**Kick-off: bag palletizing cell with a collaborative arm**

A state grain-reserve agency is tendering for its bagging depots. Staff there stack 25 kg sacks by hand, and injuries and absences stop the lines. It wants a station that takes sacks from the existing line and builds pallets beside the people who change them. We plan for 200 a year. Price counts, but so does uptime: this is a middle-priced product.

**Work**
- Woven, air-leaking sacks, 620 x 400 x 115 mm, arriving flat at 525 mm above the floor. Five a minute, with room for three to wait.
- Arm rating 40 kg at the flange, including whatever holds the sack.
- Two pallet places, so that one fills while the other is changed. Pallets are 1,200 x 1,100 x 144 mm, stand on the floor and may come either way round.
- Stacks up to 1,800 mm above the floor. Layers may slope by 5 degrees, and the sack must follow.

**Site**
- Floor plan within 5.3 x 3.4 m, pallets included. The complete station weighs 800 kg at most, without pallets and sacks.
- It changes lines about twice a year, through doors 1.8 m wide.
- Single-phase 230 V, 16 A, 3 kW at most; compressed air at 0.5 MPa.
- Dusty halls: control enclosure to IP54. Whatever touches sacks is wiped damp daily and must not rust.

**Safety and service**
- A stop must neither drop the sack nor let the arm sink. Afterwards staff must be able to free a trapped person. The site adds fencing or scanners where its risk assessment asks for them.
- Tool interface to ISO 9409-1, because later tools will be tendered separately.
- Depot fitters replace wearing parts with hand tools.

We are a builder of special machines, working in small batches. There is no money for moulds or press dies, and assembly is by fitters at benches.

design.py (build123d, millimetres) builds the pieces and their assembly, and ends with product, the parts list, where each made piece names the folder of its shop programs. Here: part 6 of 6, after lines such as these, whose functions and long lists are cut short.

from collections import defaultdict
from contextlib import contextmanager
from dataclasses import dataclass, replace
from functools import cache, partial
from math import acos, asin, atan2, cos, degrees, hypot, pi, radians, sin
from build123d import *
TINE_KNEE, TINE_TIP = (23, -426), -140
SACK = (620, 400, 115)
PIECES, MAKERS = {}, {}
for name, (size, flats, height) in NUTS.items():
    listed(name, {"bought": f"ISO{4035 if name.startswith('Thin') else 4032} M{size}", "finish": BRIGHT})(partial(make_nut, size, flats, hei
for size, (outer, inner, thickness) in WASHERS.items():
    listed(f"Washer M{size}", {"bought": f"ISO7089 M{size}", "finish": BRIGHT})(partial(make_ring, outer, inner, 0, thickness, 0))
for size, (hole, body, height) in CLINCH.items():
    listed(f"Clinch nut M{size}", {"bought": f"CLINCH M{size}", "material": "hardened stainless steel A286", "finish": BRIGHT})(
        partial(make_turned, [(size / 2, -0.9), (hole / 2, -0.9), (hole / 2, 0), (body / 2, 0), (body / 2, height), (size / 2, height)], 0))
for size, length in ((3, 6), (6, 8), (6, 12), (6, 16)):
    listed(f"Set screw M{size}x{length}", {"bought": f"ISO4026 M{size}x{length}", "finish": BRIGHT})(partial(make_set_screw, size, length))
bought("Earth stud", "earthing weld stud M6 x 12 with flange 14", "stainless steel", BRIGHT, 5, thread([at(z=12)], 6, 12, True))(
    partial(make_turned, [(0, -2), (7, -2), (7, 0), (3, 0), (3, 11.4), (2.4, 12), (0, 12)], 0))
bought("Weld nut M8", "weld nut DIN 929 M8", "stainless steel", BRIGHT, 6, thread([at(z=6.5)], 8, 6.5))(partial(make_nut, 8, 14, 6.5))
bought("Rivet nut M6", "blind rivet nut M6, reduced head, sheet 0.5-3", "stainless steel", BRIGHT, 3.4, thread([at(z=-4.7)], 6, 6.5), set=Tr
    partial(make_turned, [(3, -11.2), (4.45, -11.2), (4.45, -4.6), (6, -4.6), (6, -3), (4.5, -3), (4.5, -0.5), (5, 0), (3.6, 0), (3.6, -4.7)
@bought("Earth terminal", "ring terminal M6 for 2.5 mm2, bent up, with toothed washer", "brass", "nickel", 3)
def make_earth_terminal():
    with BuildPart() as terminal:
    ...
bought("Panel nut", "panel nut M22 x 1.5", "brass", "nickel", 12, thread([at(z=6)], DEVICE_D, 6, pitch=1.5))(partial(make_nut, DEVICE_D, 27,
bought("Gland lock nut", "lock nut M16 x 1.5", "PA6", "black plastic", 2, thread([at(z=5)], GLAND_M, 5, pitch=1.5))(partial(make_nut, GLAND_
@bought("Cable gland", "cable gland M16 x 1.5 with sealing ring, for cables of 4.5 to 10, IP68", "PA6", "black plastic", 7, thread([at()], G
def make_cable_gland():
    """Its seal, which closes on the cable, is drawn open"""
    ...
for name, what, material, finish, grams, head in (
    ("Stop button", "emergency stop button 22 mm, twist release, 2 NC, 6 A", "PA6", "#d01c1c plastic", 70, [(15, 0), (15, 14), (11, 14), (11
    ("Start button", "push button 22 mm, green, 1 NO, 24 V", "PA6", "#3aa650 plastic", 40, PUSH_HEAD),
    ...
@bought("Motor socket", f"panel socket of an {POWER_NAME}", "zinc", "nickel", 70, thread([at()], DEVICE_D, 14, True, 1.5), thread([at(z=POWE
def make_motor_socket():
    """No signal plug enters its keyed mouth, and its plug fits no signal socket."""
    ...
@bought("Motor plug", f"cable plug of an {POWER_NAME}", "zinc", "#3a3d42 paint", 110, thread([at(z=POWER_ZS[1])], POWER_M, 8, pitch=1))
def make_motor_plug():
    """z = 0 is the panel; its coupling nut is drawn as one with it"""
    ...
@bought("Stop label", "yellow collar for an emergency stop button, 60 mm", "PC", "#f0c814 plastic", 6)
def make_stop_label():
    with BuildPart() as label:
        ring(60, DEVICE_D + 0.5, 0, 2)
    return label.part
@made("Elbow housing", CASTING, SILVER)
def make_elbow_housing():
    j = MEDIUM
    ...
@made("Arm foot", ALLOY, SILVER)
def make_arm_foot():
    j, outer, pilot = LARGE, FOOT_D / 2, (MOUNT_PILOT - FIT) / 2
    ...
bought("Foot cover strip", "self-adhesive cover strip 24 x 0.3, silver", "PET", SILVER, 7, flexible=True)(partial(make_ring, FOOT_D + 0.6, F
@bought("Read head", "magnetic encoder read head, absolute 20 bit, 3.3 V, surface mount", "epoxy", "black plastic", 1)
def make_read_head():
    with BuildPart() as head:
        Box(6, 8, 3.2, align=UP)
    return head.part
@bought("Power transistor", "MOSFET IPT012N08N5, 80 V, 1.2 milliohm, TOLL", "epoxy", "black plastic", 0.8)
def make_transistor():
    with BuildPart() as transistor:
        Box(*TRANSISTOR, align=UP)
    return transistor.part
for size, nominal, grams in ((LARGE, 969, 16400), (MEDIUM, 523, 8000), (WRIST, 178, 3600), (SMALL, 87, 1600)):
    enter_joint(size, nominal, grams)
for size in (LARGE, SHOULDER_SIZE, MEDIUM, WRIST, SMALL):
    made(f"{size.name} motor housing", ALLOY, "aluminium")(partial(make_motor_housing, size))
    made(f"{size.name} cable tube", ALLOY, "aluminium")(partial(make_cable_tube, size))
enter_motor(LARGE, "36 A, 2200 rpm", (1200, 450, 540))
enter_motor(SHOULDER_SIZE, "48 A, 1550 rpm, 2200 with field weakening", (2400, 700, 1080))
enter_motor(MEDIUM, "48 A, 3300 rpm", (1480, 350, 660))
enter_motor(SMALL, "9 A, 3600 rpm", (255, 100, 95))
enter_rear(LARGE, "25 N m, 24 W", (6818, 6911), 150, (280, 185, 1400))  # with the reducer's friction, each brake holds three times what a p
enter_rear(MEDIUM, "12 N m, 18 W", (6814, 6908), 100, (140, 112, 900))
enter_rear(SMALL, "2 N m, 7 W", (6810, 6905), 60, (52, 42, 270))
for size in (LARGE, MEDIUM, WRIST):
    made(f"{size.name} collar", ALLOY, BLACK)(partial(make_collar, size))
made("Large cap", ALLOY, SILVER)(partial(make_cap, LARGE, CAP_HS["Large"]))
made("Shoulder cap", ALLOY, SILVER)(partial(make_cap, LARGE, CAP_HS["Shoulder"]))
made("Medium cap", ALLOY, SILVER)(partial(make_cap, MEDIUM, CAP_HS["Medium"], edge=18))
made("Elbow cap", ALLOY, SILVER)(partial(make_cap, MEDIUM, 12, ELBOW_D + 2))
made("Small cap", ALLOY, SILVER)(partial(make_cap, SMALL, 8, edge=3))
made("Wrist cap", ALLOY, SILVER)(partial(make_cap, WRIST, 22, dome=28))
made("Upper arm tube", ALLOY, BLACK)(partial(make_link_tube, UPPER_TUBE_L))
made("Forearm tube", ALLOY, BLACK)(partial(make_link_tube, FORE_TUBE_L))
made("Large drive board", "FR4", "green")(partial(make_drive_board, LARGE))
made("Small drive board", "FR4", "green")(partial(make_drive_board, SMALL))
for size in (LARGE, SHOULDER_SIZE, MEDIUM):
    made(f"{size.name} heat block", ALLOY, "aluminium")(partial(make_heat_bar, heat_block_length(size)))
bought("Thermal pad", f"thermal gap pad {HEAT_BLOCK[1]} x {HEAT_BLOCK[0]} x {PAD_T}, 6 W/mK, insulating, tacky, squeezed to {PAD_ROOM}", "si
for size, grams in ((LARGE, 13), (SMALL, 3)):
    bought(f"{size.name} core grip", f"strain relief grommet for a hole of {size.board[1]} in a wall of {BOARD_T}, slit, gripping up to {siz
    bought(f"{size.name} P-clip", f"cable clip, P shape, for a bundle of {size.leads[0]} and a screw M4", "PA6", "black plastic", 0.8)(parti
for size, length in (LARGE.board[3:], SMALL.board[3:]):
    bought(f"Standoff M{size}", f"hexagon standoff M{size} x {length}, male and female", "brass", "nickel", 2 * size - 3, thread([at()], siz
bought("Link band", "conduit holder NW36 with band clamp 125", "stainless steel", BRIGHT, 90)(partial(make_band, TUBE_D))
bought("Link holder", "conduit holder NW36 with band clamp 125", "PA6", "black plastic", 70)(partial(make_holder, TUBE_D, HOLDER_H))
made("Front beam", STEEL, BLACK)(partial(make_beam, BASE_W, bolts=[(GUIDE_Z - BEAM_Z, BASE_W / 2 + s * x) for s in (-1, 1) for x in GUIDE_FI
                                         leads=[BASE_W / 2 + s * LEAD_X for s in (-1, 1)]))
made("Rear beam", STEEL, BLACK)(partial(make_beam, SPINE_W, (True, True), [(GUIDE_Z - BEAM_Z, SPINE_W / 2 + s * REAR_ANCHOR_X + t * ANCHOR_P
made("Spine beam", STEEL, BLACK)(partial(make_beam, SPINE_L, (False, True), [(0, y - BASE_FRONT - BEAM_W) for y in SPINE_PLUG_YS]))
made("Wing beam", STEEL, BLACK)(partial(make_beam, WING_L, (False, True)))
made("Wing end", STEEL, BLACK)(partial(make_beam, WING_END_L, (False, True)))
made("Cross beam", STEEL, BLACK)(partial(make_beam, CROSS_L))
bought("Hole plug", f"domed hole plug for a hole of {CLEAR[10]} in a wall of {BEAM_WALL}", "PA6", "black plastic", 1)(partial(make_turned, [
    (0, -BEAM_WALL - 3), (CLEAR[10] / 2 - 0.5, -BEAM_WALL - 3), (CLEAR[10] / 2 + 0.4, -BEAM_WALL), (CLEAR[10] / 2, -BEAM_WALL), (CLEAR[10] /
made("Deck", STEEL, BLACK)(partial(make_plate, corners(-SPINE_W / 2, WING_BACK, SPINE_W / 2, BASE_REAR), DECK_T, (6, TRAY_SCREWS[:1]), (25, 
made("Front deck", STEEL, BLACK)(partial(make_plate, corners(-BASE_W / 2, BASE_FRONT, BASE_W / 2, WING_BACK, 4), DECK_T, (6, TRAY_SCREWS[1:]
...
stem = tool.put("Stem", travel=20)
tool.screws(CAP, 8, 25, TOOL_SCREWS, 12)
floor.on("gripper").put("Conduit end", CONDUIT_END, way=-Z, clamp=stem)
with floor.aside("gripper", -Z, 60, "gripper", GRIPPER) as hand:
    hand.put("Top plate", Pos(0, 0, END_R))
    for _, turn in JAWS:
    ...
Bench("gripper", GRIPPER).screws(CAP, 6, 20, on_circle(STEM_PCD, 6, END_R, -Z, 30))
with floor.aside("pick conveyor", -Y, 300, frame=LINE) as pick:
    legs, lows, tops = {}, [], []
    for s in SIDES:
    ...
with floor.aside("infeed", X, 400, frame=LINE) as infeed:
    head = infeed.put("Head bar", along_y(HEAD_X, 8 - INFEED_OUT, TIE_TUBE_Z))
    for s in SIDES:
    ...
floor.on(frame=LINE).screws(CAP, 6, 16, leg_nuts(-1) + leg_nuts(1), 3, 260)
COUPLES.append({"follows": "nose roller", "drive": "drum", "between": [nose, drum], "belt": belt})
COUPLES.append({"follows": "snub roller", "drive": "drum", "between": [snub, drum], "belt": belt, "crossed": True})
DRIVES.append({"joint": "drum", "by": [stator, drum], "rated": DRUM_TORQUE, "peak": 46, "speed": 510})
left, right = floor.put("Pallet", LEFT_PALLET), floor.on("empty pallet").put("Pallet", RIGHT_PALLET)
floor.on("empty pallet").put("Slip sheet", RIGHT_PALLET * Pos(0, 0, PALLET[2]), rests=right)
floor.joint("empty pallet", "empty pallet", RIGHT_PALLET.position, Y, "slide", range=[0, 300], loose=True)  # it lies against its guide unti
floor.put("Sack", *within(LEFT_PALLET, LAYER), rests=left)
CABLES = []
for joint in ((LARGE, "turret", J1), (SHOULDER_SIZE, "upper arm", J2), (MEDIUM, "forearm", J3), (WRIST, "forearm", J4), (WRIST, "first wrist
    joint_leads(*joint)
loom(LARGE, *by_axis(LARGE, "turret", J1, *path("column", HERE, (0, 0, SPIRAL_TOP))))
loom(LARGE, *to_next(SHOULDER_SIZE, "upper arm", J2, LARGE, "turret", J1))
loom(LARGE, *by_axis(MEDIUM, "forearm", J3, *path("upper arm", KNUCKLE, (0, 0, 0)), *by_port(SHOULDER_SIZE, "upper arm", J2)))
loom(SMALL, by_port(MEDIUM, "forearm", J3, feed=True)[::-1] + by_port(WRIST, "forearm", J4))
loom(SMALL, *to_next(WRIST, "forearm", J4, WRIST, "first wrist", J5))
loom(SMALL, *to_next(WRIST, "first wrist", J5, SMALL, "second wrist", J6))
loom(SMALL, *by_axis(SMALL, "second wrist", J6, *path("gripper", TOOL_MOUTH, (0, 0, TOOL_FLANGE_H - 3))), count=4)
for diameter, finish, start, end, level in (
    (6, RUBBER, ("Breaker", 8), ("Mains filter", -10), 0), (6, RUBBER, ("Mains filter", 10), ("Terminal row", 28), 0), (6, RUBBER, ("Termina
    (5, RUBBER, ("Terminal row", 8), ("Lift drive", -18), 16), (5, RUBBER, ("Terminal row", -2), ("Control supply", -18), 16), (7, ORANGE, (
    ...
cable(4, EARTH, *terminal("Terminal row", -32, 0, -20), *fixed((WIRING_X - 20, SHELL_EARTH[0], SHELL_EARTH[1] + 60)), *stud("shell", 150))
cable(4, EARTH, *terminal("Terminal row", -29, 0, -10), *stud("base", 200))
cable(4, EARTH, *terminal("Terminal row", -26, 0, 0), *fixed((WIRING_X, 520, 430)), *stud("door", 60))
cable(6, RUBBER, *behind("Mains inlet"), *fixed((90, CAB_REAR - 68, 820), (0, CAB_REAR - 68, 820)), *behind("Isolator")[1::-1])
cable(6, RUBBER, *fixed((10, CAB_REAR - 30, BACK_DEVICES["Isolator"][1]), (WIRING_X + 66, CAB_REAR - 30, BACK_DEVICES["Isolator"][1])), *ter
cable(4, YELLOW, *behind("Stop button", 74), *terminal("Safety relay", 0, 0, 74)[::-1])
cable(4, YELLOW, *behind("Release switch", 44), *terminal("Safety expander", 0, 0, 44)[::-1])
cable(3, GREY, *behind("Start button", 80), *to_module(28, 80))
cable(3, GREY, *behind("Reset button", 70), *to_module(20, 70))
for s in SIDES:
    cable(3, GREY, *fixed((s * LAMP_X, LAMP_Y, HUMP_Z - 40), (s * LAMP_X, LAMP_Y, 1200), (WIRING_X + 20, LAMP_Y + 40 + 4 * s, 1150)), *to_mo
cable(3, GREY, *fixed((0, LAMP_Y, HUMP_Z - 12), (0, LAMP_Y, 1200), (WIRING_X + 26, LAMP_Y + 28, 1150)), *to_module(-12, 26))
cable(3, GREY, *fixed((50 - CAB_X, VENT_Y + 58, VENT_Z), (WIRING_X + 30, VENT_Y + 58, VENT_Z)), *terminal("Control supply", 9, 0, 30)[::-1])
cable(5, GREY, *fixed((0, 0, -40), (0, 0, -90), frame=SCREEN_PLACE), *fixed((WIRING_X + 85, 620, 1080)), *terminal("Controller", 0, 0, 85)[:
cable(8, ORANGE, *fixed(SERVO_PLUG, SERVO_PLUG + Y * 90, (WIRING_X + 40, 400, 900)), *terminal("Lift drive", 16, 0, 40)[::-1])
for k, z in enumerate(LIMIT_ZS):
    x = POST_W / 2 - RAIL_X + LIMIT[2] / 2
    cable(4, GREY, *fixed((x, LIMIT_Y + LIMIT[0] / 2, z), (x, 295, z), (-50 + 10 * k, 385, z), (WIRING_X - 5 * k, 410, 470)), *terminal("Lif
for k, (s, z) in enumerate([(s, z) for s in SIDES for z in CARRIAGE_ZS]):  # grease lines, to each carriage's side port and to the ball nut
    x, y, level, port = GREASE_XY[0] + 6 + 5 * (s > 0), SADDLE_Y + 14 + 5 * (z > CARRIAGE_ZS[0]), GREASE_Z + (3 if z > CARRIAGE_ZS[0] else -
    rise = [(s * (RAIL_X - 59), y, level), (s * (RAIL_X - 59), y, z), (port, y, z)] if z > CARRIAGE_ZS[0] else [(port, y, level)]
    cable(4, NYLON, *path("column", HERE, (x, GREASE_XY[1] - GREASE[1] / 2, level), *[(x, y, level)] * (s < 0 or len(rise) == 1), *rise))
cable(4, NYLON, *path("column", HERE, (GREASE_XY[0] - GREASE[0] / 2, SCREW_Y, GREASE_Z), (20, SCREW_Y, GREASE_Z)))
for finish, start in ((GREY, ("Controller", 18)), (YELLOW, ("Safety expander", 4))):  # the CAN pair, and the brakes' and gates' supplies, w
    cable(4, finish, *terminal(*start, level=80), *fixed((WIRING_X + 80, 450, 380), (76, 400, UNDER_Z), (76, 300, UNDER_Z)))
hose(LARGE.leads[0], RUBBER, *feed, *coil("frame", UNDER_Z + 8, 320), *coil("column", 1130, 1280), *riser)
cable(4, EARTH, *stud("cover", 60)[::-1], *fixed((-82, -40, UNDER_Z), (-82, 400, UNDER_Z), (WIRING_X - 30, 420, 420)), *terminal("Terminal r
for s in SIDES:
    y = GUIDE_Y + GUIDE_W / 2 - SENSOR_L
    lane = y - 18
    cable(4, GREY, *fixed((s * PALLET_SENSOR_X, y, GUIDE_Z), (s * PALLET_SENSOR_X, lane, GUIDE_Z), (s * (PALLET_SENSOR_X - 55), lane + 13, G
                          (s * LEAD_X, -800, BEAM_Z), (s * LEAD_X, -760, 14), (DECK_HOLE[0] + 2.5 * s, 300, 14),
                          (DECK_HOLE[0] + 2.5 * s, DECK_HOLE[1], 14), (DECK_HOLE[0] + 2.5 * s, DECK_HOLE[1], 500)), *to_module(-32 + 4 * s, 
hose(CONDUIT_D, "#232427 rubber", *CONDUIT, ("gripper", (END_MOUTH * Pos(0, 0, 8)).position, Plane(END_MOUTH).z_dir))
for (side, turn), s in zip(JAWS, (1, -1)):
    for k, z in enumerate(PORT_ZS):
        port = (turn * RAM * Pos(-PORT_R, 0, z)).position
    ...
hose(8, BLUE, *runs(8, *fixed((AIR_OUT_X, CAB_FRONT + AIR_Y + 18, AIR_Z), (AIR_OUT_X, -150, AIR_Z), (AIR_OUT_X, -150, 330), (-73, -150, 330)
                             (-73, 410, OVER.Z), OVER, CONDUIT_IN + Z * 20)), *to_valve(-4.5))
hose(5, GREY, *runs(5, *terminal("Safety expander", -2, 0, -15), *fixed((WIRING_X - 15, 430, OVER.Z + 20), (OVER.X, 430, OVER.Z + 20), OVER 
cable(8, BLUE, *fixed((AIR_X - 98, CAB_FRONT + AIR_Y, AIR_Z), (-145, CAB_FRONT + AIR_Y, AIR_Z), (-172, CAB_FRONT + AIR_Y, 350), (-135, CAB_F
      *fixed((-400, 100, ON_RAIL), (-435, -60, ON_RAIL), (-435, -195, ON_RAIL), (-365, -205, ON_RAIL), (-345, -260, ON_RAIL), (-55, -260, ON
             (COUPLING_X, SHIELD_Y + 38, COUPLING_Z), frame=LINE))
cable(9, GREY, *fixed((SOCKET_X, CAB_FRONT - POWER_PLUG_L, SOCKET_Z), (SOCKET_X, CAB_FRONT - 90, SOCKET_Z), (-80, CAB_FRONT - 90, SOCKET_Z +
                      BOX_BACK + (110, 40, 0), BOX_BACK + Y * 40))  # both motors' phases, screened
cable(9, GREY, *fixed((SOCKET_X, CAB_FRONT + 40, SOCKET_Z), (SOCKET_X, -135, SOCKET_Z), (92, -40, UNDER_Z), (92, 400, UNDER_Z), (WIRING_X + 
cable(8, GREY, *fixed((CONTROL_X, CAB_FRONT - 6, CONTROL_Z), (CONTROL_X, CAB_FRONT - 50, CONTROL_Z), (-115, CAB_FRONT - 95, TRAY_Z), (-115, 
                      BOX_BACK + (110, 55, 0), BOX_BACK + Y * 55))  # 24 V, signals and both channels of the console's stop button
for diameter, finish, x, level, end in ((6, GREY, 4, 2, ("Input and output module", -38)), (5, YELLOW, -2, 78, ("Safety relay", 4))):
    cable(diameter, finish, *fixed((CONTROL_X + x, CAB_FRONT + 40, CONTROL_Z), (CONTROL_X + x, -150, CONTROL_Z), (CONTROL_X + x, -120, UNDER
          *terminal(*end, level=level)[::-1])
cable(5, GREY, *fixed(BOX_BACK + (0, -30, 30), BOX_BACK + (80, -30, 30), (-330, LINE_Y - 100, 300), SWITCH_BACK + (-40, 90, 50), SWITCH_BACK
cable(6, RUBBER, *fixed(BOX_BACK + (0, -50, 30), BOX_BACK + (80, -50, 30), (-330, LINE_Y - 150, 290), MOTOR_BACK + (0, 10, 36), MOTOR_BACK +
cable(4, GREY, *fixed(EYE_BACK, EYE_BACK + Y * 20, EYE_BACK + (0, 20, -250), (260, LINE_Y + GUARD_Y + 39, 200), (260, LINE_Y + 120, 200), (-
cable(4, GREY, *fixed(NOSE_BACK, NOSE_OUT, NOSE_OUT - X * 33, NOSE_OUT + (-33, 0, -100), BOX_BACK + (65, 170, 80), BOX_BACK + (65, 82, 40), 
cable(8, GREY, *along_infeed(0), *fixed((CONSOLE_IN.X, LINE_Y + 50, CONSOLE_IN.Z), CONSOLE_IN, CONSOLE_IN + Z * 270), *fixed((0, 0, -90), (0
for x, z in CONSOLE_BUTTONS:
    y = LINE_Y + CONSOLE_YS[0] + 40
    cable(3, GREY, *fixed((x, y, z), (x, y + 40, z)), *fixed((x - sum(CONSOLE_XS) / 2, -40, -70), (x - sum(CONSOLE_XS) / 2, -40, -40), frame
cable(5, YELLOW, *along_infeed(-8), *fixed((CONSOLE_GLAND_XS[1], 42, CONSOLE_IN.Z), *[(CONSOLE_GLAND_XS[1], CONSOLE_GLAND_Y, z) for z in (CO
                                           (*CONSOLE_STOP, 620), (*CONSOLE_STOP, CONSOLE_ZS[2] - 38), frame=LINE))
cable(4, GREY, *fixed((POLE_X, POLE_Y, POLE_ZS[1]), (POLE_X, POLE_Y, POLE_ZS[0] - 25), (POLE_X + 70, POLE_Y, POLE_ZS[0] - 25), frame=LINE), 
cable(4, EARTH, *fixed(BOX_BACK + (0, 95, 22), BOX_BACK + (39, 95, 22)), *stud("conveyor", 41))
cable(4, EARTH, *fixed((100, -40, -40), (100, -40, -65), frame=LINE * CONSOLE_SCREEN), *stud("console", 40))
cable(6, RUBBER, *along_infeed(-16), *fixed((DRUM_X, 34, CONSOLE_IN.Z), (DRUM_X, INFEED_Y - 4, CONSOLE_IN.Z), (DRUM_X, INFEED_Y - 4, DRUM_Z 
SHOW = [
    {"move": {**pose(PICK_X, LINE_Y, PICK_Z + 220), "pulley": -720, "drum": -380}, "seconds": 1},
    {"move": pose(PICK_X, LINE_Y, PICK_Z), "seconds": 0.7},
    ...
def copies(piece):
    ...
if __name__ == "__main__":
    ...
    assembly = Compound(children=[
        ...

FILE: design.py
        *copies("Set screw M6x12"),  # Set screw M6x12
        *copies("Medium collar"),  # Medium collar
        *copies("Elbow housing"),  # Elbow housing
        *copies("Countersunk screw M6x20"),  # Countersunk screw M6x20
        *copies("Elbow cap"),  # Elbow cap
        *copies("Medium housing"),  # Medium housing
        *copies("Medium motor housing"),  # Medium motor housing
        *copies("Medium lead bush"),  # Medium lead bush
        *copies("Medium wave spring"),  # Medium wave spring
        *copies("Medium bearing outer ring"),  # Medium bearing outer ring
        *copies("Medium bearing inner ring"),  # Medium bearing inner ring
        *copies("Medium stator"),  # Medium stator
        *copies("Medium windings"),  # Medium windings
        *copies("Medium reducer case"),  # Medium reducer case
        *copies("Medium reducer output"),  # Medium reducer output
        *copies("Medium wave generator"),  # Medium wave generator
        *copies("Medium rotor shaft"),  # Medium rotor shaft
        *copies("Medium rotor"),  # Medium rotor
        *copies("Medium brake"),  # Medium brake
        *copies("Medium brake disc"),  # Medium brake disc
        *copies("Medium rotor encoder ring"),  # Medium rotor encoder ring
        *copies("Cap screw M6x30"),  # Cap screw M6x30
        *copies("Medium output flange"),  # Medium output flange
        *copies("Medium O-ring"),  # Medium O-ring
        *copies("Medium cable tube"),  # Medium cable tube
        *copies("Cap screw M8x20"),  # Cap screw M8x20
        *copies("Medium tube bearing outer ring"),  # Medium tube bearing outer ring
        *copies("Medium tube bearing inner ring"),  # Medium tube bearing inner ring
        *copies("Medium output encoder ring"),  # Medium output encoder ring
        *copies("Medium cap"),  # Medium cap
        *copies("Medium heat block"),  # Medium heat block
        *copies("Forearm tube"),  # Forearm tube
        *copies("Wrist collar"),  # Wrist collar
        *copies("Wrist housing"),  # Wrist housing
        *copies("Wrist motor housing"),  # Wrist motor housing
        *copies("Small lead bush"),  # Small lead bush
        *copies("Small wave spring"),  # Small wave spring
        *copies("Small bearing outer ring"),  # Small bearing outer ring
        *copies("Small bearing inner ring"),  # Small bearing inner ring
        *copies("Small stator"),  # Small stator
        *copies("Small windings"),  # Small windings
        *copies("Wrist reducer case"),  # Wrist reducer case
        *copies("Wrist reducer output"),  # Wrist reducer output
        *copies("Wrist wave generator"),  # Wrist wave generator
        *copies("Small rotor shaft"),  # Small rotor shaft
        *copies("Cap screw M3x10"),  # Cap screw M3x10
        *copies("Small rotor"),  # Small rotor
        *copies("Small brake"),  # Small brake
        *copies("Small brake disc"),  # Small brake disc
        *copies("Cap screw M3x8"),  # Cap screw M3x8
        *copies("Small rotor encoder ring"),  # Small rotor encoder ring
        *copies("Cap screw M5x25"),  # Cap screw M5x25
        *copies("Small P-clip"),  # Small P-clip
        *copies("Wrist output flange"),  # Wrist output flange
        *copies("Wrist O-ring"),  # Wrist O-ring
        *copies("Wrist cable tube"),  # Wrist cable tube
        *copies("Small tube bearing outer ring"),  # Small tube bearing outer ring
        *copies("Small tube bearing inner ring"),  # Small tube bearing inner ring
        *copies("Small output encoder ring"),  # Small output encoder ring
        *copies("Standoff M3"),  # Standoff M3
        *copies("Small drive board"),  # Small drive board
        *copies("Small core grip"),  # Small core grip
        *copies("Wrist cap"),  # Wrist cap
        *copies("Countersunk screw M4x14"),  # Countersunk screw M4x14
        *copies("Small housing"),  # Small housing
        *copies("Small motor housing"),  # Small motor housing
        *copies("Small reducer case"),  # Small reducer case
        *copies("Small reducer output"),  # Small reducer output
        *copies("Small wave generator"),  # Small wave generator
        *copies("Small output flange"),  # Small output flange
        *copies("Small O-ring"),  # Small O-ring
        *copies("Small cable tube"),  # Small cable tube
        *copies("Cap screw M4x12"),  # Cap screw M4x12
        *copies("Small cap"),  # Small cap
        *copies("Tool flange"),  # Tool flange
        *copies("Force sensor"),  # Force sensor
        *copies("Dowel"),  # Dowel
        *copies("Stem"),  # Stem
        *copies("Cap screw M8x25"),  # Cap screw M8x25
        *copies("Conduit end"),  # Conduit end
        *copies("Top plate"),  # Top plate
        *copies("Spar"),  # Spar
        *copies("Cylinder post"),  # Cylinder post
        *copies("Cap screw M6x40"),  # Cap screw M6x40
        *copies("Frame plate"),  # Frame plate
        *copies("Jaw shaft"),  # Jaw shaft
        *copies("Lever"),  # Lever
        *copies("Swing arm"),  # Swing arm
        *copies("Tine bar"),  # Tine bar
        *copies("Inner bar"),  # Inner bar
        *copies("Hanger"),  # Hanger
        *copies("Tine"),  # Tine
        *copies("Tie tube"),  # Tie tube
        *copies("Side plate"),  # Side plate
        *copies("Countersunk screw M4x8"),  # Countersunk screw M4x8
        *copies("Tine tip"),  # Tine tip
        *copies("Shaft collar"),  # Shaft collar
        *copies("Tine bar plug"),  # Tine bar plug
        *copies("Inner bar plug"),  # Inner bar plug
        *copies("Tie tube plug"),  # Tie tube plug
        *copies("Jaw bearing outer ring"),  # Jaw bearing outer ring
        *copies("Jaw bearing inner ring"),  # Jaw bearing inner ring
        *copies("Bearing cover"),  # Bearing cover
        *copies("Cylinder"),  # Cylinder
        *copies("Piston rod"),  # Piston rod
        *copies("Shoulder screw"),  # Shoulder screw
        *copies("Thin nut M8"),  # Thin nut M8
        *copies("Valve"),  # Valve
        *copies("Top rail"),  # Top rail
        *copies("Leg"),  # Leg
        *copies("Rear leg"),  # Rear leg
        *copies("Long rail"),  # Long rail
        *copies("Short rail"),  # Short rail
        *copies("End rail"),  # End rail
        *copies("Cross rail"),  # Cross rail
        *copies("Motor rail"),  # Motor rail
        *copies("Floor pan"),  # Floor pan
        *copies("Nose eye bracket"),  # Nose eye bracket
        *copies("Foot plate"),  # Foot plate
        *copies("Conveyor foot"),  # Conveyor foot
        *copies("Nut M12"),  # Nut M12
        *copies("Photo-eye"),  # Photo-eye
        *copies("Rivet nut M6"),  # Rivet nut M6
        *copies("Motor bracket"),  # Motor bracket
        *copies("Gearmotor"),  # Gearmotor
        *copies("Gearmotor shaft"),  # Gearmotor shaft
        *copies("Cap screw M6x12"),  # Cap screw M6x12
        *copies("Pulley"),  # Pulley
        *copies("Set screw M6x16"),  # Set screw M6x16
        *copies("Switch box"),  # Switch box
        *copies("Switch box button"),  # Switch box button
        *copies("Switch box rocker"),  # Switch box rocker
        *copies("Drive shield"),  # Drive shield
        *copies("Air coupling"),  # Air coupling
        *copies("Junction box"),  # Junction box
        *copies("Far guard"),  # Far guard
        *copies("Clinch nut M6"),  # Clinch nut M6
        *copies("Button screw M6x16"),  # Button screw M6x16
        *copies("End roller axle"),  # End roller axle
        *copies("End roller"),  # End roller
        *copies("Roller axle"),  # Roller axle
        *copies("Roller"),  # Roller
        *copies("Button screw M8x16"),  # Button screw M8x16
        *copies("Drive belt"),  # Drive belt
        *copies("Short belt"),  # Short belt
        *copies("Long belt"),  # Long belt
        *copies("Near guard"),  # Near guard
        *copies("Belt guard"),  # Belt guard
        *copies("Cap screw M4x6"),  # Cap screw M4x6
        *copies("End plate"),  # End plate
        *copies("Button screw M6x10"),  # Button screw M6x10
        *copies("Eye bracket"),  # Eye bracket
        *copies("Head bar"),  # Head bar
        *copies("Bar end"),  # Bar end
        *copies("Head tie"),  # Head tie
        *copies("Infeed leg"),  # Infeed leg
        *copies("Leg tie"),  # Leg tie
        *copies("Yoke"),  # Yoke
        *copies("Tail tie"),  # Tail tie
        *copies("Console arm"),  # Console arm
        *copies("Console floor"),  # Console floor
        *copies("Console front"),  # Console front
        *copies("Console back"),  # Console back
        *copies("Console pole side"),  # Console pole side
        *copies("Console side"),  # Console side
        *copies("Gland lock nut"),  # Gland lock nut
        *copies("Light pole"),  # Light pole
        *copies("Light base"),  # Light base
        *copies("Green lamp"),  # Green lamp
        *copies("White lamp"),  # White lamp
        *copies("Amber lamp"),  # Amber lamp
        *copies("Red lamp"),  # Red lamp
        *copies("Light cap"),  # Light cap
        *copies("Slider bed"),  # Slider bed
        *copies("Infeed rail"),  # Infeed rail
        *copies("Weld nut M8"),  # Weld nut M8
        *copies("Jack lug"),  # Jack lug
        *copies("Button screw M5x16"),  # Button screw M5x16
        *copies("Nut M5"),  # Nut M5
        *copies("Nose roller axle"),  # Nose roller axle
        *copies("Nose roller"),  # Nose roller
        *copies("Snub roller axle"),  # Snub roller axle
        *copies("Snub roller"),  # Snub roller
        *copies("Drum motor axle"),  # Drum motor axle
        *copies("Drum motor"),  # Drum motor
        *copies("Tension block"),  # Tension block
        *copies("Button screw M8x40"),  # Button screw M8x40
        *copies("Infeed belt"),  # Infeed belt
        *copies("Jack screw"),  # Jack screw
        *copies("Infeed screen"),  # Infeed screen
        *copies("Infeed screen glass"),  # Infeed screen glass
        *copies("Head plate"),  # Head plate
        *copies("Far head plate"),  # Far head plate
        *copies("Pallet"),  # Pallet
        *copies("Slip sheet"),  # Slip sheet
        *copies("Sack"),  # Sack
    ])

    product = {
        "name": "Cobot bag palletizing cell",
        "yearly": 200,
        "pieces": PIECES,
        "bodies": BODIES,
        "joins": JOINS,
        "joints": JOINTS,
        "stops": STOPS,
        "loops": LOOPS,
        "couples": COUPLES,
        "drives": DRIVES,
        # The arm is rated 40 kg at its flange: this gripper of 15 kg and a sack of 25.
        "tools": [{"on": "Top plate-1", "at": rounded((GRIPPER * Pos(0, 0, TINE_KNEE[1] + SACK[2] / 2)).position), "payload_kg": 25}],
        # Rails
        #   230 V, 16 A: Mains inlet, Isolator, Breaker, Mains filter, Terminal row; from there both supplies, the Lift drive and, by the Conveyor breaker, both Inverters.
        #     The Controller shares the power out, so that the cell draws 3 kW at most.
        #   Earth: from the Terminal row to a welded stud each on the base, the cabinet, its door and its cover; through the Junction box to those of the pick conveyor and the console.
        #   48 V, 62 A for seconds: Arm supply, Arm breaker (B40), both Contactors in series (the Braking resistor hangs behind them), the bus cable from board to board.
        #     The bus has ten cores: three pairs for the motors (each 2 mm2 up to the elbow; from there 0.5 mm2, behind the 15 A fuse of the elbow board's wrist plug),
        #     the CAN pair, the brakes' supply and the gates' supply.
        #   48 V for the brakes, 2 A, and for the gates, 0.5 A: Arm supply, Brake breaker (C4), a safe path of the Safety expander each, the bus's two yellow cores.
        #   24 V, 10 A: Control supply, to the Controller, Safety relay, Input and output module, Lift drive, Touchscreen, Filter fan, lamps, sensors, Valve and console.
        #     Where supply and signals go the same way, they are drawn as one lead
        #   12 V, 1 A and 3.3 V, 0.2 A: made from the gates' supply on each drive board.
        # Stop circuit, in yellow
        #   Both Stop buttons lie in series in the two channels of the Safety relay; the console's has its own cable to the Junction box, and goes on in the control cable.
        #   The relay drops both Contactors and the Safety expander, and takes the torque off the Lift drive and both Inverters. The cabinet's Reset button restarts it.
        #   The expander cuts the arm's gate supply (safe torque off), its brake supply and the Valve's two coils. Neither supply can be fed from the motors' bus,
        #     so the brakes fall in though a sinking arm still charges it; the Valve centres, and its pilot checks hold the jaws where they are.
        #   To free someone, the Release switch is held with its key: it bridges those two supplies, but not the Contactors. The joint that is then held on the Touchscreen
        #     opens its brake and sinks against its shorted windings.
        #   The site's fence switch or scanner goes in series with them by a Bulkhead socket; neither is drawn
        # Loads
        #   Base motor (36 A, 80 A peak), shoulder and elbow motors (48 A, 70 A peak): each the bridge of its Large drive board, by the orange lead to studs for 85 A.
        #     A bridge loses about 19 W at 48 A and 10 W in the cycle; with the heat blocks and the cap it sheds 0.55 W/K, and stands 35 K or 18 K above its joint.
        #   Wrist 1, wrist 2 and tool motors (9 A, 26 A peak): each the bridge of its Small drive board, by the orange lead to studs for 50 A.
        #   Six brakes (24 V): the pulsed brake output of each board, from the brakes' supply, by the thin grey lead.
        #   Twelve encoders: their Read heads are soldered under the boards; the boards answer the Controller on the bus cable's CAN pair.
        #   Force sensor (18 to 60 V): 48 V and CAN from the inner bus plug of the tool joint's board, through its cable tube.
        #   Lift servo, its brake and encoder: the Lift drive, by one orange hybrid cable; the Controller commands the drive, and both Limit switches stop it.
        #   Valve: the Input and output module, by two safe paths of the Safety expander and through the conduit; the cylinders' reed switches join its lead by the black leads.
        #     Air comes from the Air coupling, through the Air unit and the conduit.
        #   Beacons, the Lamp hood's buzzer, Start button and Pallet sensors: the Input and output module, by grey leads. Filter fan: the Control supply.
        #   Gearmotor (0.5 A) and Drum motor (1.7 A): an Inverter each (2.5 A, set to its motor's current), through the Terminal row, the Motor socket, the motor cable in the tray and the Junction box, where their black leads begin.
        #   Stack light and the console's Start and Reset buttons: the Infeed screen's inputs and outputs.
        "cables": CABLES,
        "order": ORDER,
        "show": SHOW,
        "spec": {"grams": 750000, "volts": 230, "watts": 3000, "ip": 54},
    }
